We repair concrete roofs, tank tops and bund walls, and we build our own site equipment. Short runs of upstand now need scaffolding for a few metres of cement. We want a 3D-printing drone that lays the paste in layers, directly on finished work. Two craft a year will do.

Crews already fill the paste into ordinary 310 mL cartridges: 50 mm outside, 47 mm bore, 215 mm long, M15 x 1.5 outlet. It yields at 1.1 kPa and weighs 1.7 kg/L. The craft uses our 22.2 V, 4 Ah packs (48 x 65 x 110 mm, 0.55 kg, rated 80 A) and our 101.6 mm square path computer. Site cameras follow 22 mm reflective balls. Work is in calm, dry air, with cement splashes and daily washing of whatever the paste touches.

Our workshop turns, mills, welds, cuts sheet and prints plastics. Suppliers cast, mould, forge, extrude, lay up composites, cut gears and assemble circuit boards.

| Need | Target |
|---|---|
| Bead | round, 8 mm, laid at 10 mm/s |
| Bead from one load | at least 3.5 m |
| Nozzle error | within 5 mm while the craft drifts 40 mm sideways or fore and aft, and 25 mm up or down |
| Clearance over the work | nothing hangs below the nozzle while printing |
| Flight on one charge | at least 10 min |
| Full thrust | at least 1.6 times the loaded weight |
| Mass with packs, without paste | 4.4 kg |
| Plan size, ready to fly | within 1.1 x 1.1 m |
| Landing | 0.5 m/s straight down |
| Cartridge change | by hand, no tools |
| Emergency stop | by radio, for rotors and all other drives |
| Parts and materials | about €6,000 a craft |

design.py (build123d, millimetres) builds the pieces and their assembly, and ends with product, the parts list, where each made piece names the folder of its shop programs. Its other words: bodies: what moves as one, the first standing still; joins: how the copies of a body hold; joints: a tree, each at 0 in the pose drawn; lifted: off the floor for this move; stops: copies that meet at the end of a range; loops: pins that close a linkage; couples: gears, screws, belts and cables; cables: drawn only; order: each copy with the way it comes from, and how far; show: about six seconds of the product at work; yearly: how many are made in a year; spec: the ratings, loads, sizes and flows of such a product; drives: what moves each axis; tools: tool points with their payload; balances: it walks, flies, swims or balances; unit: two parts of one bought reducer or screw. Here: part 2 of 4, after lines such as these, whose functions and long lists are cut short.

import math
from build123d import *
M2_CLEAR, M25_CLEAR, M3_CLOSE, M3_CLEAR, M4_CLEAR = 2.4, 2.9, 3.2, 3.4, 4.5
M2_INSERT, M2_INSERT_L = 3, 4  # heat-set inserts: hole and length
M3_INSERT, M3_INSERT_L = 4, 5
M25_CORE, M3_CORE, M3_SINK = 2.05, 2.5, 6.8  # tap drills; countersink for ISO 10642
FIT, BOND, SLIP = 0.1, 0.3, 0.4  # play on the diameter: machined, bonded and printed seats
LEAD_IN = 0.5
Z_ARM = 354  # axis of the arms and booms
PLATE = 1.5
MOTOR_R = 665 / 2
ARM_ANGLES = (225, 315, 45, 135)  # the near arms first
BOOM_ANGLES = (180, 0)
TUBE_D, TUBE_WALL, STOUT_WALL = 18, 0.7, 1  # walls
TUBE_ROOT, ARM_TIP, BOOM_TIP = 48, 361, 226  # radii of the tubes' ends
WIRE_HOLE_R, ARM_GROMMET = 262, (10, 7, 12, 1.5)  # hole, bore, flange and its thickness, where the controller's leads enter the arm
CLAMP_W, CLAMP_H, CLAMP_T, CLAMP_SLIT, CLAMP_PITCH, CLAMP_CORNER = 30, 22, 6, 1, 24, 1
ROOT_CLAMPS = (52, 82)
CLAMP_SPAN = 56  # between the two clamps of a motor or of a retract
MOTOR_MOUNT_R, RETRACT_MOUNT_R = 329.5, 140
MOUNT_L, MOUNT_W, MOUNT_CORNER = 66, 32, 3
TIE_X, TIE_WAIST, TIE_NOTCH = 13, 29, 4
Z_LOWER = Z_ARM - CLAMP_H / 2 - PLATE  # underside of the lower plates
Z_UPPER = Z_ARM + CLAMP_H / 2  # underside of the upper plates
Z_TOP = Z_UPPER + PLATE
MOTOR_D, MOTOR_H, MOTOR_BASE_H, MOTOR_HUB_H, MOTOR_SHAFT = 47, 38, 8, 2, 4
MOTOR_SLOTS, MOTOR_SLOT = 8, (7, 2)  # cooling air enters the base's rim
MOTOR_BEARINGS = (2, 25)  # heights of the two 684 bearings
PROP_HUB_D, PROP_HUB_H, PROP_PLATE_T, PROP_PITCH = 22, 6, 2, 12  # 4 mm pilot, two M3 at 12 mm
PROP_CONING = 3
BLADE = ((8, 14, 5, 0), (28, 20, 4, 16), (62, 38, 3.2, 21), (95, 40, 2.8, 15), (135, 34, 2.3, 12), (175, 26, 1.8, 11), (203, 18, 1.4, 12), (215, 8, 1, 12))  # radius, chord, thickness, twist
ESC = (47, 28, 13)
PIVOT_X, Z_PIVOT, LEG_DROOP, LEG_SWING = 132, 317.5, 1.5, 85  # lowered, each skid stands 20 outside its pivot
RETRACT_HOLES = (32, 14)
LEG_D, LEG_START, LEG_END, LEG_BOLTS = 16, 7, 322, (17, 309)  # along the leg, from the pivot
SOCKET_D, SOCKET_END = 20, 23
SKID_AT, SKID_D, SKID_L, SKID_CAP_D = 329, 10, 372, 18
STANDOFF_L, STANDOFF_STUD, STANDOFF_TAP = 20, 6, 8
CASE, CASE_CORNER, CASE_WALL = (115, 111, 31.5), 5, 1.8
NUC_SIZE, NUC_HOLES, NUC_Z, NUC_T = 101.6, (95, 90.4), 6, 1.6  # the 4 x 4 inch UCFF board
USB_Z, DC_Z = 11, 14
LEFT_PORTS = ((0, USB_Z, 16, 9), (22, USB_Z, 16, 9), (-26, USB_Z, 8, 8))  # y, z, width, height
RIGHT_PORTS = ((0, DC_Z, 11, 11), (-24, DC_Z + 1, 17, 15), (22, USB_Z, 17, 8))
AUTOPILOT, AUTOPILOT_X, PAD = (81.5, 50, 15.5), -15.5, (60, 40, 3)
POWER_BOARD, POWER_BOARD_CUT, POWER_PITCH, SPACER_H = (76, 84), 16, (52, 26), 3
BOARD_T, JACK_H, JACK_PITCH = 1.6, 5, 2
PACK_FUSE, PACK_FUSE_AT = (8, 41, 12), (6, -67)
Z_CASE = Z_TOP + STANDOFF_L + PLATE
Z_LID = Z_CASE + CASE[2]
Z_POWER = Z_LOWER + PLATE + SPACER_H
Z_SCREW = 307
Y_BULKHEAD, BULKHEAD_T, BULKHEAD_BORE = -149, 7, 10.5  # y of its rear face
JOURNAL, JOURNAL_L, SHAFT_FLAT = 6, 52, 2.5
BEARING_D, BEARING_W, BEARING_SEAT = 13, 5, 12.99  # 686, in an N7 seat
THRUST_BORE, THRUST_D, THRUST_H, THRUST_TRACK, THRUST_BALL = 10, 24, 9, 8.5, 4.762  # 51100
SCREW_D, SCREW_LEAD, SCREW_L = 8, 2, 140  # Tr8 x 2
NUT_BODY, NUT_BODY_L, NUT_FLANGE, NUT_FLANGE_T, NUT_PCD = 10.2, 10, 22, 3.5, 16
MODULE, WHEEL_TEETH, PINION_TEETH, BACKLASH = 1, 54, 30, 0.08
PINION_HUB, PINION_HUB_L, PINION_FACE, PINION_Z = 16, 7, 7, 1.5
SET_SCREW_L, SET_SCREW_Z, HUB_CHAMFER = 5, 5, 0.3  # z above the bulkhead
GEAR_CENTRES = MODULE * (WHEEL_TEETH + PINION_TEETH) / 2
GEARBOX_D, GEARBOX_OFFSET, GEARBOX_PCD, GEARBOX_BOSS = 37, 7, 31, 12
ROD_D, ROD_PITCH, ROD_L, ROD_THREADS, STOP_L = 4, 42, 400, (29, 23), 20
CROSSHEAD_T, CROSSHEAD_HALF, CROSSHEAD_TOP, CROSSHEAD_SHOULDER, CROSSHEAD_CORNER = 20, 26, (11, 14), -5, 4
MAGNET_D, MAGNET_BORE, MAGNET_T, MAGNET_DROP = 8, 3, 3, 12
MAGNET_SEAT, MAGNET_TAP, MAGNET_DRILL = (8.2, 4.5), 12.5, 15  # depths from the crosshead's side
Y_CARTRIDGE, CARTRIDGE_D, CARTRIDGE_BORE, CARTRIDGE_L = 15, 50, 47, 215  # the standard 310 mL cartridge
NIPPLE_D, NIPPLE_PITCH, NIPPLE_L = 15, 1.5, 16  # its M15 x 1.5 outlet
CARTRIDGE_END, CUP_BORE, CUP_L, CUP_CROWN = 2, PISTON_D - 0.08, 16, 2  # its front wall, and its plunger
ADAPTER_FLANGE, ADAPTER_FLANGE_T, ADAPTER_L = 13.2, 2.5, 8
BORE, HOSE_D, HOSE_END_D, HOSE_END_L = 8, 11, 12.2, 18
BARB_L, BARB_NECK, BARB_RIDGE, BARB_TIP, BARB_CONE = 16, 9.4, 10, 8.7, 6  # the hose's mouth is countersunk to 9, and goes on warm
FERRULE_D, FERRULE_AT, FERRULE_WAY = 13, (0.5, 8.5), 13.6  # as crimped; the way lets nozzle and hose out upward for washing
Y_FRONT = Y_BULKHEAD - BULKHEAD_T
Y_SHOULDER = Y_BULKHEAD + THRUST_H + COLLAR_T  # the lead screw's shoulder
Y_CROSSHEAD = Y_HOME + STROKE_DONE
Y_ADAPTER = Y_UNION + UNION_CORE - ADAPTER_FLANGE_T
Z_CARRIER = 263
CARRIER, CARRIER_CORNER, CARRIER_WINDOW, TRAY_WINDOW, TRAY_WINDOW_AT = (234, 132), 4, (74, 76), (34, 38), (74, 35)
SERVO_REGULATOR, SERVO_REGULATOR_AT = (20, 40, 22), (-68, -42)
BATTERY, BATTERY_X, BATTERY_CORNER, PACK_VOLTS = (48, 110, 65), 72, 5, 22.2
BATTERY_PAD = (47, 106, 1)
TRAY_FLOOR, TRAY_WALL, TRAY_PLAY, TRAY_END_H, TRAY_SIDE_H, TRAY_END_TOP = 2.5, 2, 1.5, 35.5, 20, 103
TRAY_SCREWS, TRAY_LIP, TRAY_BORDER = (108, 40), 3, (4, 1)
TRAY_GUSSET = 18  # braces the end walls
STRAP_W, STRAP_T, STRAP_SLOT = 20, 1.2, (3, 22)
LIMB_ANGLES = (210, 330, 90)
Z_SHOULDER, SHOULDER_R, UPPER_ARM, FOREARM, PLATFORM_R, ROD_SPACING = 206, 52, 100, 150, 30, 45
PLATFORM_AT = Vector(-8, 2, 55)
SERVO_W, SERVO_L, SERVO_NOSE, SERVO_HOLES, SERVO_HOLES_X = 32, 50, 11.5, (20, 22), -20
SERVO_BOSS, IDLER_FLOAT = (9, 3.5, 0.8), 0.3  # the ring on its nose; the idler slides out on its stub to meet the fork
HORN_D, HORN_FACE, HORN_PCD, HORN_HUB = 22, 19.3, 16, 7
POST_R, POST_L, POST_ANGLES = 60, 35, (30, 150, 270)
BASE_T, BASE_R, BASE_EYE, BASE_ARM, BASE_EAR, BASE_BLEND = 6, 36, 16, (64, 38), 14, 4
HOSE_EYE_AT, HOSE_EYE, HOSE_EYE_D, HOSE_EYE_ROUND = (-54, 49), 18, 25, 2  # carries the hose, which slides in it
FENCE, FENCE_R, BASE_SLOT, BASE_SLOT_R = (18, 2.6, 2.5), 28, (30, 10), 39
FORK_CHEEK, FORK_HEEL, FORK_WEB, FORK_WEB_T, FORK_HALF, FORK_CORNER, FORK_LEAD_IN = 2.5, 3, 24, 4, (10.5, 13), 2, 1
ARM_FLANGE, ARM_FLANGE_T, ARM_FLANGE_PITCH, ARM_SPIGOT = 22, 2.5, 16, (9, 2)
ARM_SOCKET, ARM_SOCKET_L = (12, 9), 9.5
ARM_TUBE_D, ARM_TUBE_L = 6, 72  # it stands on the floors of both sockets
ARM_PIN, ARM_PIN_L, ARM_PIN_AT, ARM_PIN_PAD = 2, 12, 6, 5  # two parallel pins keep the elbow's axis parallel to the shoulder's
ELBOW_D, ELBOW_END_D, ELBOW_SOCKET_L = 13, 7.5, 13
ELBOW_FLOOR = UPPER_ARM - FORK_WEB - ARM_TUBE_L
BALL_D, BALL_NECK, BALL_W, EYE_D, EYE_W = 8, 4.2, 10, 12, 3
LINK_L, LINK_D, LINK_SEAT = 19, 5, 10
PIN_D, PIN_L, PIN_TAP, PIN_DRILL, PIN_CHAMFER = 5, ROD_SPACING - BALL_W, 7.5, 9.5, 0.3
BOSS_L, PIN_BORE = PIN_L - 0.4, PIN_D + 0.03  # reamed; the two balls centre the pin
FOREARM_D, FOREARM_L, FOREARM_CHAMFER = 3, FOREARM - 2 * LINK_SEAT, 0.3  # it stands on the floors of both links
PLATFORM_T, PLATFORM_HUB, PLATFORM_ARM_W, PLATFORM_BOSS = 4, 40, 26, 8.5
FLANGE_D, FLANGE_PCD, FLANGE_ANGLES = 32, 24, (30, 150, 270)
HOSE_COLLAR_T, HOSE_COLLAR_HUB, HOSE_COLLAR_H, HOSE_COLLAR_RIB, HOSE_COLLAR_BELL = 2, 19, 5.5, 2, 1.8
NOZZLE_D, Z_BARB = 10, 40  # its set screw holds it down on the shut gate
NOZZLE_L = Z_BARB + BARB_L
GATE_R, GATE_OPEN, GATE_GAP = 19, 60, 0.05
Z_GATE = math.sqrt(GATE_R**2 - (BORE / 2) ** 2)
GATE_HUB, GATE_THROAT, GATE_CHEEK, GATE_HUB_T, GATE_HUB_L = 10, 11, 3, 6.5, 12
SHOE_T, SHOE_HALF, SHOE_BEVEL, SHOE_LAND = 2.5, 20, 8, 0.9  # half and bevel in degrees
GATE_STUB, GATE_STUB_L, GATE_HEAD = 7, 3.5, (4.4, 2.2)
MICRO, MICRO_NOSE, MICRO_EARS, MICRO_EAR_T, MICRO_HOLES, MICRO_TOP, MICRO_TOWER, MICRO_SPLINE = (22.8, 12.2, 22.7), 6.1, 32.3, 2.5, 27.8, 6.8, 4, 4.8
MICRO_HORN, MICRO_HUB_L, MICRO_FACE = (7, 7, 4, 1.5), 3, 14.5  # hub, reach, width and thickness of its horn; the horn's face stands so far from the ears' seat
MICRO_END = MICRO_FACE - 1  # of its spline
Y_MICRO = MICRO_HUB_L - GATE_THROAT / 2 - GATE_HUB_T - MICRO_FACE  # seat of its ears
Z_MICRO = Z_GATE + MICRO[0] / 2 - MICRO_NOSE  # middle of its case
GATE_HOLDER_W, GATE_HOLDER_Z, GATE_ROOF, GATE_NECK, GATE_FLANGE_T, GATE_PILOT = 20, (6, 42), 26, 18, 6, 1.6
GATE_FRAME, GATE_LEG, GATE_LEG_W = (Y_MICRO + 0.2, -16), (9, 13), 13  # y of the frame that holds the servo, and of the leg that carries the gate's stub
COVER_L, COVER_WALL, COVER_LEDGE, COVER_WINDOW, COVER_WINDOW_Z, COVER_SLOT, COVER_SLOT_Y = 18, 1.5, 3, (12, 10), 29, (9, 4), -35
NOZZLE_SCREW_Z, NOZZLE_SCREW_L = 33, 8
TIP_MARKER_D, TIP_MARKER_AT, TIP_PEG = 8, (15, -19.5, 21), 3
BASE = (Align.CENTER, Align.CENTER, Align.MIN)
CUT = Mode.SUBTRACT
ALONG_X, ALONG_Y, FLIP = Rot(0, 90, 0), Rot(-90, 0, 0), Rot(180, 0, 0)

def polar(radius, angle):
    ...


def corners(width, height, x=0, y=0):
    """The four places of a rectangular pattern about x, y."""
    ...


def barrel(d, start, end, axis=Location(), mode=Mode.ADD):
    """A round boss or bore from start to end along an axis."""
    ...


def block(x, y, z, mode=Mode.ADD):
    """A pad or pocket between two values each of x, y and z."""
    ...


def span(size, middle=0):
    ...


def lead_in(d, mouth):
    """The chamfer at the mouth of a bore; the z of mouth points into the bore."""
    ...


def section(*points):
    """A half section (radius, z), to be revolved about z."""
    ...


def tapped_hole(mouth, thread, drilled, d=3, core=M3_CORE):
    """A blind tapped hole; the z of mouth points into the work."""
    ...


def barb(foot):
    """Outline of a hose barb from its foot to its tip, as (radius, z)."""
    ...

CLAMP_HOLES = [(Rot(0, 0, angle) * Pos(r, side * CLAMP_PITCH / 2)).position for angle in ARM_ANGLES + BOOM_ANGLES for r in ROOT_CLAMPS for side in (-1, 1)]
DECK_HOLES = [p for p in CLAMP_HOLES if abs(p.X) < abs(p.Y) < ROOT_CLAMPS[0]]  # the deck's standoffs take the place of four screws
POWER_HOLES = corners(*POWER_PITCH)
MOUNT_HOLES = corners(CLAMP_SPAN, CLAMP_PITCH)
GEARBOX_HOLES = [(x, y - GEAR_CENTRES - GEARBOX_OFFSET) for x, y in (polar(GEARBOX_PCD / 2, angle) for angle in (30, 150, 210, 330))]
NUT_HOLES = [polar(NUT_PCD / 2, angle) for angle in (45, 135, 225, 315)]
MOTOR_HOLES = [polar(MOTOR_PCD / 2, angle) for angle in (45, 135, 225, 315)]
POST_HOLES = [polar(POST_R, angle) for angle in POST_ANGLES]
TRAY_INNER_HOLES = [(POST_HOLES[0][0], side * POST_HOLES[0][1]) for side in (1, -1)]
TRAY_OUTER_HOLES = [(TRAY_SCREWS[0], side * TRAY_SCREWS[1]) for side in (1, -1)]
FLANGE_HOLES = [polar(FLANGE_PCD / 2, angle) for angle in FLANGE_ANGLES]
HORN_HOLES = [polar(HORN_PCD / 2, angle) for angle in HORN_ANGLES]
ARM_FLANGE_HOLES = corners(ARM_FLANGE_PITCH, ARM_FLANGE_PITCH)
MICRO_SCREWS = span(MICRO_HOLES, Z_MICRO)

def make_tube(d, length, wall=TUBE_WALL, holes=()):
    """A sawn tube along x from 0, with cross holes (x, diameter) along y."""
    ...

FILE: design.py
def make_right_tray():
    """The origin is in the middle of the carrier; the battery slides in from behind, over a lip."""
    inner, outer = span(BATTERY[0] + 2 * TRAY_PLAY + 2 * TRAY_WALL, BATTERY_X)
    length, toe = BATTERY[1] + 2 * TRAY_PLAY + 2 * TRAY_WALL, CARRIER[0] / 2
    with BuildPart() as tray:
        with BuildSketch(Plane.XZ):
            Polygon((inner, 0), (toe, 0), (toe, TRAY_FLOOR), (TRAY_END_TOP, TRAY_END_H), (inner, TRAY_END_H), align=None)
        extrude(amount=length / 2, both=True)
        with BuildSketch(Plane.XZ.offset(length / 2)):  # a raised border on the front wall
            rib = inner + TRAY_BORDER[0]
            Polygon((inner, 0), (toe, 0), (toe, TRAY_FLOOR), (rib, TRAY_FLOOR), (rib, TRAY_END_H), (inner, TRAY_END_H), align=None)
        extrude(amount=TRAY_BORDER[1])
        between = span(length - 2 * TRAY_WALL)
        block((inner + TRAY_WALL, outer - TRAY_WALL), between, (TRAY_FLOOR, TRAY_END_H), CUT)
        block((outer, toe), between, (TRAY_FLOOR, TRAY_END_H), CUT)
        block((inner, outer - TRAY_WALL), (between[0], length), (TRAY_SIDE_H, TRAY_END_H), CUT)
        with BuildSketch(Plane.YZ.offset(inner)):
            Polygon((between[0] + TRAY_GUSSET, TRAY_SIDE_H), (between[1] - TRAY_GUSSET, TRAY_SIDE_H), (between[1], TRAY_END_H), (between[0], TRAY_END_H), align=None)
        extrude(amount=outer - inner, mode=CUT)
        block((inner + TRAY_WALL, outer - TRAY_WALL), (0, length), (TRAY_FLOOR + TRAY_LIP, TRAY_END_H), CUT)
        for way_across in zip((inner, outer), span(BATTERY_PAD[0], BATTERY_X)):  # ways for the strap
            block(way_across, span(STRAP_SLOT[1]), (0, TRAY_END_H), CUT)
        with Locations(*[(x, y, TRAY_FLOOR) for x, y in TRAY_INNER_HOLES]):
            CounterSinkHole(M3_CLEAR / 2, M3_SINK / 2, TRAY_FLOOR, counter_sink_angle=90)
        with Locations(*TRAY_OUTER_HOLES):
            barrel(M3_CLEAR, 0, TRAY_FLOOR, mode=CUT)
        with BuildSketch():
            with Locations((TRAY_WINDOW_AT[0], 0)), GridLocations(0, 2 * TRAY_WINDOW_AT[1], 1, 2):
                RectangleRounded(*TRAY_WINDOW, CARRIER_CORNER)
        extrude(amount=TRAY_FLOOR, mode=CUT)
    return tray.part


def make_left_tray():
    with BuildPart() as tray:
        add(make_right_tray().mirror(Plane.YZ))
    return tray.part


# ======== Delta arm. In a limb's pieces x points outward and y lies along the hinge.


def make_delta_base():
    with BuildPart() as base:
        with BuildSketch() as outline:
            Circle(BASE_R)
            with PolarLocations(BASE_ARM[0] / 2, 3, start_angle=LIMB_ANGLES[2]):
                RectangleRounded(*BASE_ARM, BASE_BLEND)
            with PolarLocations(POST_R / 2, 3, start_angle=POST_ANGLES[0]):
                SlotCenterToCenter(POST_R, BASE_EAR)
            fillet([v for v in outline.vertices() if abs(math.hypot(v.X, v.Y) - BASE_R) < 0.01], BASE_BLEND)
            SlotCenterPoint((Vector(POST_HOLES[1]) + Vector(HOSE_EYE_AT)) / 2, HOSE_EYE_AT, BASE_EAR)
            with Locations(HOSE_EYE_AT):
                Circle(HOSE_EYE_D / 2)
                Circle(HOSE_EYE / 2, mode=CUT)
            Circle(BASE_EYE / 2, mode=CUT)
            with PolarLocations(BASE_SLOT_R, 3, start_angle=LIMB_ANGLES[2]):
                SlotOverall(*BASE_SLOT, mode=CUT)
                with Locations((SHOULDER_R + SERVO_HOLES_X - BASE_SLOT_R, 0)), GridLocations(*SERVO_HOLES, 2, 2):
                    Circle(M25_CLEAR / 2, mode=CUT)
            with Locations(*POST_HOLES):
                Circle(M3_CLEAR / 2, mode=CUT)
        extrude(amount=BASE_T)
        fillet([edge for edge in base.edges().filter_by(GeomType.CIRCLE) if math.isclose(edge.radius, HOSE_EYE / 2)], HOSE_EYE_ROUND)
        with BuildSketch():  # fences set the servos at 120 degrees
            with PolarLocations(FENCE_R, 3, start_angle=LIMB_ANGLES[2]), GridLocations(0, SERVO_W + SLIP + FENCE[1], 1, 2):
                Rectangle(*FENCE[:2])
        extrude(amount=-FENCE[2])
    return base.part


def make_fork():
    """Straddles a servo, on its horn and its idler; the origin is on the shoulder's axis."""
    (heel, toe), gap = FORK_HALF, 2 * HORN_FACE + IDLER_FLOAT
    with BuildPart() as fork:
        with BuildSketch(Plane.XZ.offset(IDLER_FLOAT / 2)) as side:
            Polygon((-FORK_HEEL, -heel), (FORK_WEB, -toe), (FORK_WEB, toe), (-FORK_HEEL, heel), align=None)
            fillet(side.vertices(), FORK_CORNER)
            with Locations((-FORK_HEEL, 0)):
                SlotCenterToCenter(2 * FORK_HEEL, HORN_HUB + BOND, mode=CUT)  # slides over the horn's hub
            with Locations(*HORN_HOLES):
                Circle(M2_CLEAR / 2, mode=CUT)
            with Locations(((HORN_D / 2 + FORK_WEB - FORK_WEB_T) / 2, 0)):
                SlotOverall(toe, FORK_WEB_T + 1, rotation=90, mode=CUT)
        extrude(amount=gap / 2 + FORK_CHEEK, both=True)
        with BuildSketch():
            with Locations((-FORK_WEB_T, -IDLER_FLOAT / 2)):
                RectangleRounded(2 * FORK_WEB, gap, FORK_CORNER)
            with Locations((FORK_LEAD_IN / 2 - FORK_HEEL, -IDLER_FLOAT / 2)):
                Trapezoid(gap + 2 * FORK_LEAD_IN, FORK_LEAD_IN, 45, rotation=-90)
        extrude(amount=toe, both=True, mode=CUT)
        web = (FORK_WEB - FORK_WEB_T, FORK_WEB)
        barrel(ARM_SPIGOT[0] + BOND, *web, ALONG_X, CUT)
        with Locations(*[(0, y, z) for y, z in ARM_FLANGE_HOLES]):
            barrel(M2_INSERT, *web, ALONG_X, CUT)
    return fork.part


def pinned_socket(mouth, depth):
    """The bore for the arm's tube, with the pads and the hole of its pin; the z of mouth points into the bore, and the pin lies along its x."""
    across = mouth * Pos(0, 0, depth - ARM_PIN_AT) * ALONG_X
    barrel(ARM_PIN_PAD, *span(ARM_PIN_L), across)
    barrel(ARM_PIN, *span(ARM_PIN_L), across, CUT)
    barrel(ARM_TUBE_D + FIT, 0, depth, mouth, CUT)
    lead_in(ARM_TUBE_D + FIT, mouth)


def make_arm_socket():
    """Its flange is screwed to the fork's web, which lies on x = 0."""
    length = ARM_FLANGE_T + ARM_SOCKET_L
    with BuildPart() as socket:
        with BuildSketch(Plane.YZ):
            RectangleRounded(ARM_FLANGE, ARM_FLANGE, MOUNT_CORNER)
            with Locations(*ARM_FLANGE_HOLES):
                Circle(M2_CLEAR / 2, mode=CUT)
        extrude(amount=ARM_FLANGE_T)
        barrel(ARM_SPIGOT[0], -ARM_SPIGOT[1], 0, ALONG_X)
        chamfer(socket.edges().group_by(Axis.X)[0], LEAD_IN)
        with Locations(Pos(ARM_FLANGE_T, 0) * ALONG_X):
            Cone(ARM_SOCKET[0] / 2, ARM_SOCKET[1] / 2, ARM_SOCKET_L, align=BASE)
        pinned_socket(Pos(length, 0) * ALONG_X * FLIP, length)
    return socket.part


def make_upper_arm():
    return make_tube(ARM_TUBE_D, ARM_TUBE_L, STOUT_WALL, [(x, ARM_PIN) for x in (ARM_PIN_AT, ARM_TUBE_L - ARM_PIN_AT)])


def make_elbow():
    with BuildPart() as elbow:
        with BuildSketch():
            Polygon((0, -BOSS_L / 2), (ELBOW_END_D / 2, -BOSS_L / 2), (ELBOW_D / 2, -ELBOW_D / 4), (ELBOW_D / 2, ELBOW_D / 4), (ELBOW_END_D / 2, BOSS_L / 2), (0, BOSS_L / 2), align=None)
        revolve(axis=Axis.Y)
        with Locations(ALONG_X * FLIP):
            Cone(ARM_SOCKET[0] / 2, ARM_SOCKET[1] / 2, ELBOW_SOCKET_L, align=BASE)
        pinned_socket(Pos(-ELBOW_SOCKET_L, 0) * ALONG_X, ELBOW_SOCKET_L - ELBOW_FLOOR)
        barrel(PIN_BORE, *span(BOSS_L), ALONG_Y, CUT)
    return elbow.part


def make_cross_pin():
    """Carries a link ball at each end, at the elbows and on the platform."""
    with BuildPart() as pin:
        barrel(PIN_D, 0, PIN_L)
        chamfer(pin.edges().filter_by(GeomType.CIRCLE), PIN_CHAMFER)
        for mouth in (Location(), Pos(0, 0, PIN_L) * FLIP):
            tapped_hole(mouth, PIN_TAP, PIN_DRILL)
    return pin.part


def make_forearm():
    with BuildPart() as rod:
        barrel(FOREARM_D, 0, FOREARM_L)
        chamfer(rod.edges().filter_by(GeomType.CIRCLE), FOREARM_CHAMFER)
    return rod.part


def make_platform():
    """The origin is on the nozzle's axis, in the plane of the six balls."""
    with BuildPart() as platform:
        with BuildSketch():
            Circle(PLATFORM_HUB / 2)
            with PolarLocations(PLATFORM_R / 2, 3, start_angle=LIMB_ANGLES[2]):
                Rectangle(PLATFORM_R, PLATFORM_ARM_W)
            Circle(FERRULE_WAY / 2, mode=CUT)
            with Locations(*FLANGE_HOLES):
                Circle(M2_CLEAR / 2, mode=CUT)
        extrude(amount=PLATFORM_T)
        with PolarLocations(PLATFORM_R, 3, start_angle=LIMB_ANGLES[2]):
            barrel(PLATFORM_BOSS, *span(PLATFORM_ARM_W), ALONG_Y)
            for end in (ALONG_Y, ALONG_Y * FLIP):
                with Locations(end * Pos(0, 0, PLATFORM_ARM_W / 2)):
                    Cone(PLATFORM_BOSS / 2, ELBOW_END_D / 2, (BOSS_L - PLATFORM_ARM_W) / 2, align=BASE)
            barrel(PIN_BORE, *span(BOSS_L), ALONG_Y, CUT)
    return platform.part


def make_hose_collar():
    with BuildPart() as collar:
        with BuildSketch():
            Circle(FLANGE_D / 2)
            with Locations(*FLANGE_HOLES):
                Circle(M2_CLEAR / 2, mode=CUT)
        extrude(amount=HOSE_COLLAR_T)
        barrel(HOSE_COLLAR_HUB, HOSE_COLLAR_T, HOSE_COLLAR_H)
        for angle in LIMB_ANGLES:
            with BuildSketch(Plane.XZ.rotated((0, 0, angle))):
                Polygon((0, HOSE_COLLAR_T), (FLANGE_D / 2 - 1, HOSE_COLLAR_T), (HOSE_COLLAR_HUB / 2, HOSE_COLLAR_H), (0, HOSE_COLLAR_H), align=None)
            extrude(amount=HOSE_COLLAR_RIB / 2, both=True)
        barrel(FERRULE_WAY, 0, HOSE_COLLAR_H, mode=CUT)
        fillet(collar.edges().group_by(Axis.Z)[-1].filter_by(GeomType.CIRCLE).sort_by(SortBy.RADIUS)[0], HOSE_COLLAR_BELL)  # the hose bends over this bell mouth
    return collar.part


def make_nozzle():
    bore, r = BORE / 2, NOZZLE_D / 2
    rim = (r, Z_GATE - math.sqrt(GATE_R**2 - r**2))
    with BuildPart() as nozzle:
        with BuildSketch(Plane.XZ):
            with BuildLine():
                Polyline(rim, (r, Z_BARB - 1), *barb(Z_BARB), (bore, NOZZLE_L), (bore, 0))
                RadiusArc((bore, 0), rim, -GATE_R)
            make_face()
        revolve(axis=Axis.Z)
    return nozzle.part


def make_gate_holder():
    """Hangs under the platform, guides the nozzle, and carries the gate's servo in front and its stub behind; z = 0 is the orifice."""
    top, head, across, slot = PLATFORM_AT.Z, GATE_HOLDER_Z[1], span(GATE_HOLDER_W), span(MICRO[1] + SLIP)
    with BuildPart() as holder:
        block(across, (GATE_FRAME[0], GATE_LEG[1]), (GATE_ROOF, head))
        fillet(holder.edges().filter_by(Axis.Z).group_by(Axis.Y)[-1], MOUNT_CORNER)
        block(across, GATE_FRAME, GATE_HOLDER_Z)
        block(span(GATE_LEG_W), GATE_LEG, (Z_GATE, GATE_ROOF))
        with Locations((0, 0, Z_GATE)):
            barrel(GATE_LEG_W, *GATE_LEG, ALONG_Y)
            barrel(GATE_STUB + BOND, *GATE_LEG, ALONG_Y, CUT)
            lead_in(GATE_STUB + BOND, Pos(0, GATE_LEG[0]) * ALONG_Y)
        barrel(GATE_NECK, head, top)
        barrel(FLANGE_D, top - GATE_FLANGE_T, top)
        with Locations((0, *TIP_MARKER_AT[1:])):
            barrel(TIP_PEG + 2, 0, TIP_MARKER_AT[0] - TIP_MARKER_D / 2, ALONG_X)
            barrel(TIP_PEG, 0, TIP_MARKER_AT[0], ALONG_X)
        barrel(NOZZLE_D + SLIP, GATE_ROOF, top, mode=CUT)
        barrel(FERRULE_WAY, Z_BARB - 1, top, mode=CUT)
        lead_in(NOZZLE_D + SLIP, Pos(0, 0, Z_BARB - 1) * FLIP)
        block(slot, (Y_MICRO, Y_MICRO + MICRO_EAR_T), span(MICRO_EARS + SLIP, Z_MICRO), CUT)
        block(slot, (Y_MICRO, Y_MICRO + MICRO_TOP + MICRO_TOWER + SLIP), span(MICRO[0] + SLIP, Z_MICRO), CUT)
        with Locations(*[(0, 0, z) for z in MICRO_SCREWS]):
            barrel(GATE_PILOT, Y_MICRO, GATE_FRAME[1] + 1, ALONG_Y, CUT)
        with Locations(*FLANGE_HOLES):
            barrel(M2_INSERT, top - GATE_FLANGE_T, top, mode=CUT)
        with Locations((0, 0, NOZZLE_SCREW_Z)):
            barrel(M3_INSERT, 0, GATE_LEG[1], ALONG_Y, CUT)
    return holder.part


def make_gate_cover():
    """Keeps paste off the servo, and clamps its ears; the origin is the holder's."""
    front, (foot, head) = Y_MICRO - COVER_L, GATE_HOLDER_Z
    with BuildPart() as cover:
        block(span(GATE_HOLDER_W), (front, Y_MICRO), GATE_HOLDER_Z)
        fillet(cover.edges().filter_by(Axis.Z).group_by(Axis.Y)[0], COVER_WALL)
        block(span(GATE_HOLDER_W - 2 * COVER_WALL), (front + COVER_WALL, Y_MICRO - COVER_LEDGE), (foot + COVER_WALL, head - COVER_WALL), CUT)
        block(span(MICRO[1] + SLIP), (Y_MICRO - COVER_LEDGE, Y_MICRO), span(MICRO[0] + SLIP, Z_MICRO), CUT)
        block(span(COVER_WINDOW[0]), (front, front + COVER_WALL), span(COVER_WINDOW[1], COVER_WINDOW_Z), CUT)
        block(span(COVER_SLOT[0]), span(COVER_SLOT[1], COVER_SLOT_Y), (head - COVER_WALL, head), CUT)  # passes the servo's plug
        with Locations(*[(0, 0, z) for z in MICRO_SCREWS]):
            barrel(M2_CLEAR, front, Y_MICRO, ALONG_Y, CUT)
            barrel(GATE_HEAD[0], front, front + COVER_WALL, ALONG_Y, CUT)
    return cover.part


def make_gate():
    """A yoke about y with a bevelled shoe, drawn shut; the servo's horn carries its front cheek, and a stub the rear one."""
    half, sole, seat = GATE_THROAT / 2, GATE_R + SHOE_T, GATE_R + GATE_GAP
    front, rear, (hub, reach, width, _) = -half - GATE_HUB_T, half + GATE_CHEEK, MICRO_HORN
    with BuildPart() as gate:
        with BuildSketch(Plane.XZ.offset(-rear)):
            with BuildLine():
                heel, toe = polar(sole, SHOE_HALF - 90), polar(sole, SHOE_BEVEL - SHOE_HALF - 90)
                Polyline(heel, (GATE_HUB / 2, 0), (-GATE_HUB / 2, 0), polar(GATE_R + SHOE_LAND, -SHOE_HALF - 90), toe)
                RadiusArc(toe, heel, -sole)
            make_face()
            Circle(GATE_HUB / 2)
        extrude(amount=rear - front)
        block(span(2 * sole), (front, -rear), (-sole, -GATE_HUB_L), CUT)
        with BuildSketch():  # the throat, and the seat for the nozzle's end
            Circle(seat)
            with Locations((seat / 2, 0)):
                Rectangle(seat, GATE_THROAT, mode=Mode.INTERSECT)
        revolve(axis=Axis.Y, mode=CUT)
        barrel(GATE_STUB, rear, rear + GATE_STUB_L, ALONG_Y)
        with BuildSketch(Plane.XZ.offset(-front)):  # the servo's horn lies in this pocket and turns it
            Circle((hub + FIT) / 2)
            SlotCenterPoint((0, -reach / 2), (0, -reach), width + FIT)
        extrude(amount=-MICRO_HUB_L, mode=CUT)
        barrel(M2_CLEAR, front, 0, ALONG_Y, CUT)
        barrel(GATE_HEAD[0], -half - GATE_HEAD[1], rear + GATE_STUB_L, ALONG_Y, CUT)  # the horn's screw goes in through the stub
    return gate.part


# ======== Bought: fasteners


def hexagon(across_flats, start, end, mode=Mode.ADD):
    with BuildSketch(Plane.XY.offset(start)) as outline:
        RegularPolygon(across_flats / 2, 6, major_radius=False)
    extrude(outline.sketch, amount=end - start, mode=mode)


def make_button_screw(d, length):
    head, height, key = {2.5: (4.7, 1.4, 1.5), 3: (5.7, 1.65, 2)}[d]
    with BuildPart() as screw:
        with BuildSketch(Plane.XZ):
            with BuildLine():
                Polyline((0.24 * head, height), (0, height), (0, -length), (d / 2, -length), (d / 2, 0), (head / 2, 0), (head / 2, 0.25))
                RadiusArc((head / 2, 0.25), (0.24 * head, height), -0.6 * head)
            make_face()
        revolve(axis=Axis.Z)
        hexagon(key, 0.6, height, CUT)
    return screw.part


def make_cap_screw(d, length):
    head, key = {2: (3.8, 1.5), 3: (5.5, 2.5)}[d]
    with BuildPart() as screw:
        barrel(d, -length, 0)
        barrel(head, 0, d)
        hexagon(key, 0.45 * d, d, CUT)
    return screw.part


def make_sunk_screw(length):
    with BuildPart() as screw:
        revolve(section((0, 0), (3.36, 0), (1.5, -1.86), (1.5, -length), (0, -length)), Axis.Z)
        hexagon(2, -1.3, 0, CUT)
    return screw.part


def make_tapping_screw(d, length):
    with BuildPart() as screw:
        revolve(section((0, 1.66), (1.3, 1.66), (0.95 * d, 0.96), (0.95 * d, 0), (d / 2, 0), (d / 2, 0.8 * d - length), (0.2, -length), (0, -length)), Axis.Z)
        for size in ((2, 0.5), (0.5, 2)):  # cross recess
            block(span(size[0]), span(size[1]), (0.8, 1.66), CUT)
    return screw.part


def make_set_screw(length):
    with BuildPart() as screw:
        revolve(section((0, 0), (1.5, 0), (1.5, 0.36 - length), (1.15, -length), (0, -length)), Axis.Z)
        hexagon(1.5, -2, 0, CUT)
    return screw.part


def make_nut(d, across_flats, height, collar=0):
    with BuildPart() as nut:
        hexagon(across_flats, 0, height)
        if collar:
            barrel(across_flats - 0.3, height, height + collar)
        barrel(d, 0, height + collar, mode=CUT)
    return nut.part


def make_spring_pin(d, length):
    wall, slot = 0.2 * d, 0.12 * d
    with BuildPart() as pin:
        barrel(d, -length, 0)
        chamfer(pin.edges().filter_by(GeomType.CIRCLE), wall, wall / 2)
        barrel(d - 2 * wall, -length, 0, mode=CUT)
        block(span(slot), (-d, 0), (-length, 0), CUT)
    return pin.part


def make_standoff():
    with BuildPart() as standoff:
        hexagon(5.5, 0, STANDOFF_L)
        barrel(3, -STANDOFF_STUD, 0)
        barrel(3, STANDOFF_L - STANDOFF_TAP, STANDOFF_L, mode=CUT)
    return standoff.part


def make_knurled_nut():
    with BuildPart() as nut:
        barrel(8, 0, 5.2)
        barrel(16, 5.2, 9.2)
        barrel(ROD_D, 0, 9.2, mode=CUT)
    return nut.part


def make_ring(bore, outside, start, end):
    """An insert, spacer, magnet, pin or bearing ring."""
    with BuildPart() as ring:
        barrel(outside, start, end)
        if bore:
            barrel(bore, start, end, mode=CUT)
    return ring.part


def make_o_ring(bore, cord):
    with BuildPart() as ring:
        Torus((bore + cord) / 2, cord / 2)
    return ring.part


def make_box(size, corner=1.5):
    """A sleeved module or a pad, standing on z = 0."""
    with BuildPart() as module:
        Box(*size, align=BASE)
        fillet(module.edges().filter_by(Axis.Z), corner)
    return module.part


def make_loop(width, height, corner, thickness, breadth):
    """A tie or strap round a bundle whose axis is y and whose underside is z = 0."""
    with BuildPart() as loop:
        with BuildSketch(Plane.XZ) as band:
            with Locations((0, height / 2)):
                Rectangle(width + 2 * thickness, height + 2 * thickness)
            fillet(band.vertices().group_by(Axis.Y)[-1], corner + thickness)
            fillet(band.vertices().group_by(Axis.Y)[0], thickness)
            with BuildSketch(mode=CUT) as inside:
                with Locations((0, height / 2)):
                    Rectangle(width, height)
                if corner:
                    fillet(inside.vertices().group_by(Axis.Y)[-1], corner)
        extrude(amount=breadth / 2, both=True)
        block((width / 2 + thickness, width / 2 + 3 * thickness), span(breadth + 2), span(height / 4, height * 0.62))  # head or buckle
    return loop.part


# ======== Bought: rotors and landing gear


def make_motor_base():
    r = MOTOR_D / 2
    with BuildPart() as base:
        revolve(section((0, 0), (r - 2, 0), (r, 2), (r, MOTOR_BASE_H), (r - 2, MOTOR_BASE_H), (r - 2, 5), (6.5, 5), (6.5, 29), (0, 29)), Axis.Z)
        barrel(7, 0, 29, mode=CUT)
        barrel(9, 0, MOTOR_BEARINGS[0] + 4, mode=CUT)
        barrel(9, MOTOR_BEARINGS[1], 29, mode=CUT)
        with Locations(*MOTOR_HOLES):
            barrel(3, 0, 5, mode=CUT)
        with Locations((0, 0, 6)), PolarLocations(r, MOTOR_SLOTS, start_angle=180 / MOTOR_SLOTS):
            Box(6, *MOTOR_SLOT, mode=CUT)
        block(span(9), (-r, 3 - r), (3, 6), CUT)  # the three phase leads leave here
    return base.part


def make_motor_stator():
    """Twelve wound teeth"""
    with BuildPart() as stator:
        with BuildSketch(Plane.XY.offset(13)):
            Circle(20)
            Circle(18.5, mode=CUT)
            with PolarLocations(19, 12, start_angle=15):
                Rectangle(4, 2, mode=CUT)
            Circle(9.5)
            with PolarLocations(14, 12):
                Rectangle(10, 3)
            Circle(6.5, mode=CUT)
        extrude(amount=16)
        with Locations((0, 0, 21)), PolarLocations(14.5, 12):
            Box(7, 5.4, 20)
    return stator.part

def make_motor_bell():
    r, hub = MOTOR_D / 2, MOTOR_H + MOTOR_HUB_H
    with BuildPart() as bell:
        revolve(section((0, hub), (9, hub), (9, MOTOR_H), (r - 2, MOTOR_H), (r, MOTOR_H - 2), (r, 31), (r - 0.4, 30.5), (r, 30), (r, 23), (r - 0.4, 22.5), (r, 22),
                        (r, MOTOR_BASE_H + 0.5), (22, MOTOR_BASE_H + 0.5), (22, 35), (9, 35), (9, 33), (0, 33)), Axis.Z)
        with Locations((0, 0, 21)), PolarLocations(21.3, 14):
            Box(2, 7, 16)  # magnets
        with PolarLocations(15, 6):
            barrel(8, 34, MOTOR_H, mode=CUT)
        barrel(MOTOR_SHAFT, 0.5, hub + 4)
        barrel(6.5, 0.9, 1.9)  # circlip
        with GridLocations(0, PROP_PITCH, 1, 2):
            barrel(3, hub - 6, hub, mode=CUT)
    return bell.part


def make_propeller(hand):
    """hand is 1 for the one that turns anticlockwise seen from above."""
    with BuildPart() as propeller:
        barrel(PROP_HUB_D, 0, PROP_HUB_H)
        for turn in (0, 180):
            for radius, chord, thickness, twist in BLADE:
                rise = max(radius - BLADE[1][0], 0) * math.tan(math.radians(PROP_CONING))
                with BuildSketch(Plane.YZ.rotated((0, 0, turn)).offset(radius)):
                    with Locations((0, PROP_HUB_H / 2 + rise)):
                        Ellipse(chord / 2, thickness / 2, rotation=hand * twist)
            loft()
        barrel(MOTOR_SHAFT + 0.05, 0, PROP_HUB_H, mode=CUT)
        with GridLocations(0, PROP_PITCH, 1, 2):
            barrel(3.1, 0, PROP_HUB_H, mode=CUT)
    return propeller.part


def make_propeller_plate():
    with BuildPart() as plate:
        Cone(PROP_HUB_D / 2, PROP_HUB_D / 2 - 1, PROP_PLATE_T, align=BASE)
        with GridLocations(0, PROP_PITCH, 1, 2):
            barrel(3.1, 0, PROP_PLATE_T, mode=CUT)
    return plate.part


def make_speed_controller():
    with BuildPart() as controller:
        Box(*ESC, align=BASE)
        fillet(controller.edges().filter_by(Axis.X), 2.5)
    return controller.part


def make_tube_plug():
    r = TUBE_D / 2 - TUBE_WALL + 0.2
    with BuildPart() as plug:
        revolve(section((0, -8), (r - 0.7, -8), (r, -7), (r, 0), (9, 0), (9, 1), (8, 2), (0, 2)), Axis.Z)
        barrel(13, -8, 0, mode=CUT)
    return plug.part


def make_navigation_light():
    r = (TUBE_D - BOND) / 2 - TUBE_WALL
    with BuildPart() as light:
        revolve(section((0, -8), (r - LEAD_IN, -8), (r, -7), (r, 0), (9, 0), (9, 3), (0, 3)), Axis.Z)
        with Locations((0, 0, 3)):
            Sphere(7, arc_size1=0, align=BASE)
    return light.part


def make_retract_case():
    """Gearmotor, screw and sliding nut lie inside it; the origin is on the leg's pivot."""
    top, middle = Z_LOWER - Z_PIVOT, RETRACT_MOUNT_R - PIVOT_X
    with BuildPart() as case:
        with BuildSketch(Plane.XZ):
            Circle(10)
            Polygon((-10, 0), (10, 0), (13, 11.5), (middle + 23, 11.5), (middle + 23, top), (middle - 23, top), (middle - 23, 11.5), align=None)
            Circle(2.55, mode=CUT)
        extrude(amount=13, both=True)
        block((-20, 20), span(SOCKET_D + 0.4), (-10, 11.5), CUT)
        with Locations((0, 0, top - 6.5)):
            barrel(12, middle + 23, middle + 60, ALONG_X)
        with Locations(*corners(*RETRACT_HOLES, x=middle)):
            barrel(3, top - 7, top, mode=CUT)
    return case.part


def make_retract_trunnion():
    with BuildPart() as trunnion:
        barrel(19, *span(SOCKET_D), ALONG_Y)
        barrel(5, -13, 13, ALONG_Y)
        barrel(SOCKET_D - 1, 0, SOCKET_END, ALONG_X)
        with Locations((LEG_BOLTS[0], 0)):
            barrel(6.5, *span(SOCKET_D), ALONG_Y)
            barrel(M3_CLOSE, -SOCKET_D, SOCKET_D, ALONG_Y, CUT)
        barrel(LEG_D + BOND, LEG_START, SOCKET_END, ALONG_X, CUT)
    return trunnion.part


def make_ball_cap(d, bore, floor):
    """A ball with a blind bore along +z that ends at floor: a skid's cap or a marker."""
    with BuildPart() as ball:
        Sphere(d / 2)
        barrel(bore, floor, d, mode=CUT)
    return ball.part


# ======== Bought: computer, avionics and supply


def make_computer():
    top, edge = NUC_Z + NUC_T, NUC_SIZE / 2
    with BuildPart() as computer:
        block(span(NUC_SIZE), span(NUC_SIZE), (NUC_Z, top))
        for side, ports in ((-1, LEFT_PORTS), (1, RIGHT_PORTS)):
            for y, z, across, high in ports:
                block((side * (edge - 13), side * (edge + 2)), span(across - 1, y), (top, z + high / 2 - 0.5))
        block(span(42), span(30), (top, 19))  # processor under its heat spreader
        barrel(64, 19, 29)  # blower
        barrel(36, 26, 29, mode=CUT)
        block((20, edge), span(56), (23.5, 29))  # fin stack
        for y in (-36, 36):
            block(span(68), span(14, y), (top, top + 4))  # memory and drive
        block((-edge - 2, 8 - edge), span(12), span(4.5, USB_Z), CUT)
        with Locations((0, 0, DC_Z)):
            barrel(5.5, edge - 8, edge + 2, ALONG_X, CUT)
        with Locations(*corners(*NUC_HOLES)):
            barrel(3.2, NUC_Z, top, mode=CUT)
    return computer.part


def make_autopilot():
    with BuildPart() as autopilot:
        with BuildSketch():
            RectangleRounded(*AUTOPILOT[:2], 8)
        extrude(amount=AUTOPILOT[2])
        chamfer(autopilot.edges().group_by(Axis.Z)[-1], 1.5)
        block((-AUTOPILOT[0] / 2, 5 - AUTOPILOT[0] / 2), span(7), span(2, AUTOPILOT[2] / 2), CUT)  # USB socket
        for x in (-12, 4, 20):
            for side in (-1, 1):
                block(span(11, x), (side * (AUTOPILOT[1] / 2 - 3), side * AUTOPILOT[1]), (6, 10), CUT)  # keyed sockets
    return autopilot.part


def make_plug(tongue, body):
    """A moulded plug along x: the tongue (length, width, height) lies before the origin, the body behind it."""
    with BuildPart() as plug:
        block((0, body[0]), span(body[1]), span(body[2]))
        fillet(plug.edges().filter_by(Axis.X), body[2] / 3)
        with Locations(Pos(body[0], 0) * ALONG_X):
            Cone(body[2] / 2 - 0.6, 2.3, 10, align=BASE)
        block((-tongue[0], 0), span(tongue[1]), span(tongue[2]))
    return plug.part


def make_supply_plug():
    with BuildPart() as plug:
        revolve(section((0, -10), (2.77, -10), (2.77, 0), (4.75, 0), (5, 14), (4.5, 28), (3.5, 29), (2.6, 42), (0, 42)), Axis.Z)
    return plug.part


def make_battery_plug():
    """A mated XT60 pair along x."""
    with BuildPart() as plug:
        block(span(24), span(8.2), span(15.5))
        chamfer(plug.edges().filter_by(Axis.X).group_by(Axis.Z)[-1], 2.5)
        for x in (-8, 8):
            for side in (-1, 1):
                block(span(4, x), (side * 3.6, side * 5), span(8), CUT)
    return plug.part


def make_battery():
    width, length, height = BATTERY
    with BuildPart() as battery:
        Box(*BATTERY, align=BASE)
        fillet(battery.edges().filter_by(Axis.Y), BATTERY_CORNER)
        for side in (-1, 1):  # the sleeve leaves the ends open
            with BuildSketch(Plane.XZ.offset(side * length / 2)):
                with Locations((0, height / 2 - 2)):
                    RectangleRounded(width - 10, height - 14, 14)
            extrude(amount=0.6, both=True, mode=CUT)
    return battery.part


# ======== Bought: extruder


def make_gearmotor():
    """Its shaft's axis is z, and its front face lies on z = 0."""
    with BuildPart() as motor:
        with Locations((0, -GEARBOX_OFFSET)):
            barrel(GEARBOX_D, -26.5, 0)
            barrel(34.5, -57, -26.5)
            barrel(30, -70, -57)  # encoder
        barrel(GEARBOX_BOSS, 0, 6)
        barrel(JOURNAL + 0.06, -6, 6, mode=CUT)
        with Locations(*[(x, y + GEAR_CENTRES) for x, y in GEARBOX_HOLES]):
            barrel(3, -4, 0, mode=CUT)
    return motor.part


def make_gearmotor_shaft():
    with BuildPart() as shaft:
        barrel(JOURNAL, -5.9, 21)
        block((SHAFT_FLAT, JOURNAL), span(JOURNAL), (9, 21), CUT)
    return shaft.part


def make_lead_screw():
    """The shoulder lies on z = 0, the journal above it."""
    with BuildPart() as screw:
        barrel(SCREW_D, -SCREW_L, 0)
        barrel(JOURNAL, 0, JOURNAL_L)
        block((SHAFT_FLAT, JOURNAL), span(JOURNAL), span(6, Y_SHOULDER - Y_FRONT + SET_SCREW_Z), CUT)
    return screw.part


def make_lead_nut():
    with BuildPart() as nut:
        barrel(NUT_BODY, -NUT_BODY_L, NUT_FLANGE_T + 1.5)
        barrel(NUT_FLANGE, 0, NUT_FLANGE_T)
        barrel(SCREW_D + 0.06, -NUT_BODY_L, NUT_FLANGE_T + 1.5, mode=CUT)
        with Locations(*NUT_HOLES):
            barrel(M3_CLEAR, 0, NUT_FLANGE_T, mode=CUT)
    return nut.part


def make_arm_grommet():
    """Bent to the arm's wall; the origin is on the arm's axis."""
    hole, bore, flange, lip = ARM_GROMMET
    with BuildPart() as grommet:
        barrel(flange, -TUBE_D, -2 * lip)
        with Locations((-flange, 0)):
            add(make_tube(TUBE_D, 2 * flange), mode=CUT)
            barrel(hole, -TUBE_D, -2 * lip, Pos(flange, 0))
            add(make_tube(TUBE_D + 2 * lip, 2 * flange, TUBE_WALL + 2 * lip), mode=Mode.INTERSECT)
        barrel(bore, -TUBE_D, 0, mode=CUT)
    return grommet.part


def make_outer_ring():
    with BuildPart() as ring:
        barrel(BEARING_D, 0, BEARING_W)
        chamfer(ring.edges().filter_by(GeomType.CIRCLE), 0.3)
        barrel(8.6, 0, BEARING_W, mode=CUT)
    return ring.part


def make_thrust_washer(bore, outside):
    """A grooved washer of the 51100, with its back on z = 0."""
    with BuildPart() as washer:
        barrel(outside, 0, (THRUST_H - 0.55 * THRUST_BALL) / 2)
        barrel(bore, 0, THRUST_H, mode=CUT)
        fillet(washer.edges().filter_by(GeomType.CIRCLE).group_by(Axis.Z)[0], 0.3)
        with Locations((0, 0, THRUST_H / 2 + 0.02 * THRUST_BALL - 0.02)):
            Torus(THRUST_TRACK, 0.52 * THRUST_BALL, mode=CUT)
    return washer.part


def make_thrust_balls():
    with BuildPart() as balls:
        Cylinder(THRUST_TRACK + 0.58 * THRUST_BALL, 0.35 * THRUST_BALL)  # the cage
        Cylinder(THRUST_TRACK - 0.58 * THRUST_BALL, THRUST_H, mode=CUT)
        with PolarLocations(THRUST_TRACK, 10):
            Sphere(THRUST_BALL / 2)
    return balls.part


def make_cartridge():
    r, bore, end = CARTRIDGE_D / 2, CARTRIDGE_BORE / 2, CARTRIDGE_L + NIPPLE_L
    with BuildPart() as cartridge:
        revolve(section((bore + 0.4, 0), (r, 0), (r, CARTRIDGE_L), (NIPPLE_D / 2, CARTRIDGE_L), (NIPPLE_D / 2, end - 3), (6.3, end - 3), (6.3, end), (BORE / 2, end),
                        (BORE / 2, CARTRIDGE_L - CARTRIDGE_END), (bore, CARTRIDGE_L - CARTRIDGE_END), (bore, 2)), Axis.Z)
    return cartridge.part


def make_cartridge_plunger():
    """A cup with two lips that the paste spreads; the back of its crown lies on z = 0."""
    lip, inside = CARTRIDGE_BORE / 2, CUP_BORE / 2
    with BuildPart() as plunger:
        revolve(section((0, 0), (inside, 0), (inside, 2 - CUP_L), (inside + 0.6, -CUP_L), (lip, -CUP_L), (lip, 1 - CUP_L), (lip - 0.2, 3 - CUP_L), (lip - 0.2, -1), (lip, 1), (lip, CUP_CROWN), (0, CUP_CROWN)), Axis.Z)
    return plunger.part


def make_hose_end():
    """The stretch of the hose that is swelled over a barb."""
    with BuildPart() as end:
        revolve(section((BARB_NECK / 2, 0), (HOSE_END_D / 2, 0), (HOSE_END_D / 2, BARB_L - BARB_CONE / 2), (HOSE_D / 2, HOSE_END_L), (BORE / 2, HOSE_END_L), (BARB_TIP / 2, BARB_L),
                        (BARB_NECK / 2, BARB_L - BARB_CONE / 2)), Axis.Z)
    return end.part


# ======== Bought: delta arm


def make_servo_case():
    half = SERVO_W / 2
    with BuildPart() as case:
        with BuildSketch(Plane.XZ) as side:
            with Locations((SERVO_NOSE - SERVO_L / 2, 0)):
                Rectangle(SERVO_L, SERVO_W)
            chamfer(side.vertices().group_by(Axis.X)[-1], 5)
            fillet(side.vertices().group_by(Axis.X)[0], 2)
            Circle(4.05, mode=CUT)
        extrude(amount=half, both=True)
        for y in (-6, 6):  # seams of the three-part case
            block((-SERVO_L, SERVO_L), span(0.4, y), (-half, 0.4 - half), CUT)
            block((SERVO_NOSE - 0.4, SERVO_L), span(0.4, y), span(SERVO_W), CUT)
        barrel(SERVO_BOSS[0], SERVO_NOSE, SERVO_NOSE + SERVO_BOSS[2], ALONG_X)
        barrel(SERVO_BOSS[1], SERVO_NOSE - 1, SERVO_NOSE + SERVO_BOSS[2], ALONG_X, CUT)
        with Locations(*[(x, 0, z) for x, z in corners(21, 25, x=-24)]):
            barrel(4, -half, 1 - half, ALONG_Y, CUT)  # case screws
        for x in (-28, -17):
            block(span(9.5, x), span(4.5, -10), (-half, 4 - half), CUT)  # bus sockets
        with Locations(*corners(*SERVO_HOLES, x=SERVO_HOLES_X)):
            barrel(2.5, half - 5, half, mode=CUT)
    return case.part


def make_servo_disc(shaft):
    """The horn or the idler, on the +y side, with its stub into the case."""
    with BuildPart() as disc:
        barrel(HORN_D, SERVO_W / 2 + 0.1, HORN_FACE, ALONG_Y)
        barrel(HORN_HUB, HORN_FACE, HORN_FACE + 2, ALONG_Y)
        barrel(8, shaft, HORN_FACE, ALONG_Y)
        with Locations(*[(x, 0, z) for x, z in (polar(HORN_PCD / 2, angle) for angle in (0, 90, 180, 270))]):
            barrel(2, SERVO_W / 2, HORN_FACE, ALONG_Y, CUT)
    return disc.part


def make_link_ball():
    with BuildPart() as ball:
        Sphere(BALL_D / 2)
        barrel(BALL_NECK, *span(BALL_W))
        barrel(3.05, *span(BALL_W), mode=CUT)
    return ball.part


def make_ball_link():
    """The eye lies about y, and the shank points along z."""
    with BuildPart() as link:
        barrel(EYE_D, *span(EYE_W), ALONG_Y)
        revolve(section((0, BALL_D / 2), (1.4, BALL_D / 2), (1.4, EYE_D / 2), (LINK_D / 2, LINK_SEAT), (LINK_D / 2, LINK_L - 3), (2, LINK_L), (0, LINK_L)), Axis.Z)
        Sphere(BALL_D / 2 + 0.02, mode=CUT)
        barrel(FOREARM_D + 0.06, LINK_SEAT, LINK_L, mode=CUT)
    return link.part


def make_micro_servo():
    """The ears' seat lies on z = 0, the output points to +z, and the long end to +y."""
    length, width, height = MICRO
    middle = length / 2 - MICRO_NOSE
    with BuildPart() as case:
        block(span(width), span(length, middle), (MICRO_TOP - height, MICRO_TOP))
        fillet(case.edges().filter_by(Axis.Z), 0.6)
        with BuildSketch():
            with Locations((0, middle)):
                RectangleRounded(width, MICRO_EARS, 1)
                with GridLocations(0, MICRO_HOLES, 1, 2):
                    Circle(1.1, mode=CUT)
        extrude(amount=MICRO_EAR_T)
        barrel(11.6, MICRO_TOP, MICRO_TOP + MICRO_TOWER)
        with Locations((0, 6.6)):
            barrel(5.6, MICRO_TOP, MICRO_TOP + MICRO_TOWER)
        barrel(MICRO_SPLINE + 0.1, MICRO_TOP + 1.9, MICRO_TOP + MICRO_TOWER, mode=CUT)
    return case.part


def make_micro_output():
    """The splined shaft."""
    with BuildPart() as output:
        barrel(MICRO_SPLINE, MICRO_TOP + 2, MICRO_END)
        barrel(2, MICRO_TOP + 2.5, MICRO_END, mode=CUT)
    return output.part


def make_micro_horn():
    """It points to -y."""
    hub, reach, width, thickness = MICRO_HORN
    with BuildPart() as horn:
        barrel(hub, MICRO_FACE - MICRO_HUB_L, MICRO_FACE)
        with BuildSketch(Plane.XY.offset(MICRO_FACE)):
            SlotCenterPoint((0, -reach / 2), (0, -reach), width)
        extrude(amount=-thickness)
        barrel(MICRO_SPLINE, 0, MICRO_END, mode=CUT)
        barrel(M2_CLEAR, 0, MICRO_FACE, mode=CUT)
    return horn.part


# ======== Where the copies stand


def fore(y):
    """On the screw's axis, with z toward the viewer and y up."""
    return Pos(0, y, Z_SCREW) * Rot(90, 0, 0)


def aft(y):
    return Pos(0, y, Z_SCREW) * ALONG_Y


def on(bases, points, z=0, turn=Location()):
    """A place at each of the points, at height z, on one base or on each of several."""
    return [base * Pos(x, y, z) * turn for base in (bases if isinstance(bases, list) else [bases]) for x, y, *_ in points]


def point(place, x=0, y=0, z=0):
    return (place * Pos(x, y, z)).position


def way(place, x=0, y=0, z=1):
    return point(place, x, y, z) - place.position


def shoulder_angle(limb, platform=PLATFORM_AT):
    """Degrees below level at which a limb's upper arm stands with the platform there."""
    reach = (platform - Vector(0, 0, Z_SHOULDER)).rotate(Axis.Z, -limb) + Vector(PLATFORM_R - SHOULDER_R, 0, 0)
    along = (reach.length**2 + UPPER_ARM**2 - FOREARM**2) / (2 * UPPER_ARM)
    return math.degrees(math.atan2(-reach.Z, reach.X) - math.acos(along / math.hypot(reach.X, reach.Z)))


def link(ball, other):
    """A ball link on one ball, with its shank toward the other."""
    shank = other.position - ball.position
    return Plane(ball.position, x_dir=way(ball).cross(shank), z_dir=shank).location


HERE = Location()
ARMS = [Rot(0, 0, angle) * Pos(0, 0, Z_ARM) for angle in ARM_ANGLES]
BOOMS = [Rot(0, 0, angle) * Pos(0, 0, Z_ARM) for angle in BOOM_ANGLES]
MOUNTS = [arm * Pos(MOTOR_MOUNT_R, 0, -Z_ARM) for arm in ARMS] + [boom * Pos(RETRACT_MOUNT_R, 0, -Z_ARM) for boom in BOOMS]
ROOT_STATIONS = [tube * Pos(r, 0) for tube in ARMS + BOOMS for r in ROOT_CLAMPS]
OUTER_STATIONS = on(MOUNTS, [(x, 0) for x in span(CLAMP_SPAN)], Z_ARM)
MOTORS = [arm * Pos(MOTOR_R, 0, Z_TOP - Z_ARM) for arm in ARMS]
BELLS = [Pos(motor.position) for motor in MOTORS]
PROPELLERS = [bell * Pos(0, 0, MOTOR_H + MOTOR_HUB_H) for bell in BELLS]
PIVOTS = [boom * Pos(PIVOT_X, 0, Z_PIVOT - Z_ARM) for boom in BOOMS]
LEGS = [pivot * Rot(0, LEG_DROOP, 0) for pivot in PIVOTS]
SIDES = (ALONG_Y * FLIP, ALONG_Y)  # z outward to either side
CASE_AT, LID_AT = Pos(0, 0, Z_CASE), Pos(0, 0, Z_LID)
Z_AUTOPILOT = Z_TOP + PAD[2]
BULKHEAD, FRONT, CROSSHEAD = fore(Y_BULKHEAD), fore(Y_FRONT), fore(Y_CROSSHEAD)
MAGNET = CROSSHEAD * Pos(MAGNET_SEAT[1] - CROSSHEAD_HALF, -MAGNET_DROP, CROSSHEAD_T / 2) * ALONG_X * FLIP
GEARMOTOR = BULKHEAD * Pos(0, -GEAR_CENTRES)
MESH = Rot(0, 0, 180 / PINION_TEETH)  # a tooth of the pinion stands in a gap of the wheel
PINION = GEARMOTOR * MESH * Pos(0, 0, BULKHEAD_T + PINION_Z)
SHOULDERS = [Rot(0, 0, angle) * Pos(SHOULDER_R, 0, Z_SHOULDER) for angle in LIMB_ANGLES]
SHOULDER_POSE = [shoulder_angle(angle) for angle in LIMB_ANGLES]
UPPER_ARMS = [shoulder * Rot(0, angle, 0) for shoulder, angle in zip(SHOULDERS, SHOULDER_POSE)]
PLATFORM, TIP = Pos(PLATFORM_AT), Pos(PLATFORM_AT.X, PLATFORM_AT.Y, 0)
CROSSINGS = [arm * Pos(UPPER_ARM, 0) for arm in UPPER_ARMS] + [PLATFORM * Rot(0, 0, angle) * Pos(PLATFORM_R, 0) for angle in LIMB_ANGLES]
BALLS = [crossing * side * Pos(0, 0, ROD_SPACING / 2) for crossing in CROSSINGS for side in SIDES]  # six at the elbows, then six on the platform
LINKS = [link(BALLS[k], BALLS[(k + 6) % 12]) for k in range(12)]
ARM_SOCKETS = [arm * Pos(FORK_WEB, 0) for arm in UPPER_ARMS]
MICRO_SEAT = Pos(0, Y_MICRO) * ALONG_Y * Rot(0, 0, 180)
GATE_AXIS = TIP * Pos(0, 0, Z_GATE)
GATE = GATE_AXIS * Rot(0, -GATE_OPEN, 0)
BARBS = [aft(Y_ADAPTER + ADAPTER_L), TIP * Pos(0, 0, Z_BARB)]
COLLAR = PLATFORM * Pos(0, 0, PLATFORM_T)
TRAY_HOLES = {name: [(side * x, y) for side in (-1, 1) for x, y in holes] for name, holes in (("inner", TRAY_INNER_HOLES), ("outer", TRAY_OUTER_HOLES))}
TRAY_BOLTS = [(x, y) for x, y in TRAY_HOLES["inner"] if y < 0]
PLUGS = [Pos(-88, -72, 336) * Rot(90, -12, 0), Pos(104, -72, 332) * Rot(0, 28, 0), Pos(126, -83, 336) * Rot(0, 58, 0), Pos(-89, -107, 242) * Rot(90, 0, 0) * Rot(0, 0, 25)]

AT = {
    "Lower plate": [Pos(0, 0, Z_LOWER)],
    "Upper plate": [Pos(0, 0, Z_UPPER)],
    "Arm": [arm * Pos(TUBE_ROOT, 0) for arm in ARMS],
    "Arm grommet": [arm * Pos(WIRE_HOLE_R, 0) for arm in ARMS],
    "Boom": [boom * Pos(TUBE_ROOT, 0) for boom in BOOMS],
    "Root clamp": [station * Plane.YZ.offset(-CLAMP_T / 2).location for station in ROOT_STATIONS],
    "Root screw": on(HERE, CLAMP_HOLES, Z_LOWER, FLIP),
    "Upper plate screw": on(HERE, [p for p in CLAMP_HOLES if p not in DECK_HOLES], Z_TOP),
    "Outer clamp": [station * Plane.YZ.rotated((0, 0, 180)).offset(-CLAMP_T / 2).location for station in OUTER_STATIONS],
    "Mount plate": [mount * Pos(0, 0, Z_LOWER) for mount in MOUNTS],
    "Motor plate": [mount * Pos(0, 0, Z_UPPER) for mount in MOUNTS[:4]],
    "Mount screw": on(MOUNTS, MOUNT_HOLES, Z_LOWER, FLIP),
    "Motor plate screw": on(MOUNTS[:4], MOUNT_HOLES, Z_TOP),
    "Motor base": MOTORS,
    "Motor stator": MOTORS,
    "Motor bearing": [motor * Pos(0, 0, z) for motor in MOTORS for z in MOTOR_BEARINGS],
    "Motor bell": BELLS,
    "Motor screw": on(MOTORS, MOTOR_HOLES, -PLATE, FLIP),
    "Propeller CCW": PROPELLERS[0::2],
    "Propeller CW": PROPELLERS[1::2],
    "Propeller plate": [hub * Pos(0, 0, PROP_HUB_H) for hub in PROPELLERS],
    "Propeller screw": on(PROPELLERS, [(0, y) for y in span(PROP_PITCH)], PROP_HUB_H + PROP_PLATE_T),
    "Speed controller": [mount * Pos(0, 0, Z_LOWER - ESC[2]) for mount in MOUNTS[:4]],
    "Cable tie": on(MOUNTS[:4], [(-TIE_X, 0), (TIE_X, 0)], Z_LOWER - ESC[2], Rot(0, 0, 90)),
    "Navigation light": [arm * Pos(ARM_TIP, 0) * ALONG_X for arm in ARMS[:2]],
    "Tube plug": [arm * Pos(ARM_TIP, 0) * ALONG_X for arm in ARMS[2:]] + [boom * Pos(BOOM_TIP, 0) * ALONG_X for boom in BOOMS],
    "Retract": PIVOTS,
    "Retract trunnion": LEGS,
    "Retract screw": on(MOUNTS[4:], corners(*RETRACT_HOLES), Z_LOWER + PLATE),
    "Leg": [leg * Pos(LEG_START, 0) for leg in LEGS],
    "Tee": [leg * Pos(SKID_AT, 0) for leg in LEGS],
    "Leg bolt": on(LEGS, [(x, SOCKET_D / 2) for x in LEG_BOLTS], turn=SIDES[1]),
    "Leg nut": on(LEGS, [(x, -SOCKET_D / 2) for x in LEG_BOLTS], turn=SIDES[0]),
    "Skid": [leg * Pos(SKID_AT, -SKID_L / 2) * Rot(0, 0, 90) for leg in LEGS],
    "Skid cap": [leg * Pos(SKID_AT, 0) * side * Pos(0, 0, SKID_L / 2 - 3) * FLIP for leg in LEGS for side in SIDES],
    "Power board": [Pos(0, 0, Z_POWER)],
    "Board spacer": on(HERE, POWER_HOLES, Z_POWER - SPACER_H),
    "Board screw": on(HERE, POWER_HOLES, Z_LOWER, FLIP),
    "Board nut": on(HERE, POWER_HOLES, Z_POWER + BOARD_T),
    "Pack fuse": on(HERE, [(x, PACK_FUSE_AT[1]) for x in span(2 * PACK_FUSE_AT[0])], Z_LOWER + PLATE),
    "Foam pad": [Pos(AUTOPILOT_X, 0, Z_TOP)],
    "Autopilot": [Pos(AUTOPILOT_X, 0, Z_AUTOPILOT)],
    "Receiver": [Pos(68, 0, Z_TOP)],
    "Computer regulator": [Pos(0, 68, Z_TOP)],
    "Autopilot regulator": [Pos(-72, 0, Z_TOP)],
    "Servo regulator": [Pos(*SERVO_REGULATOR_AT, Z_CARRIER) * FLIP],
    "Bus adapter": [Pos(0, 0, Z_SHOULDER + SERVO_W / 2 + BASE_T)],
    "Deck standoff": on(HERE, DECK_HOLES, Z_TOP),
    "Deck": [Pos(0, 0, Z_CASE - PLATE)],
    "Computer case": [CASE_AT],
    "Case insert": on(CASE_AT, corners(*NUC_HOLES), NUC_Z),
    "Deck screw": on(CASE_AT, DECK_HOLES, CASE_WALL),
    "Computer": [CASE_AT],
    "Computer lid": [LID_AT],
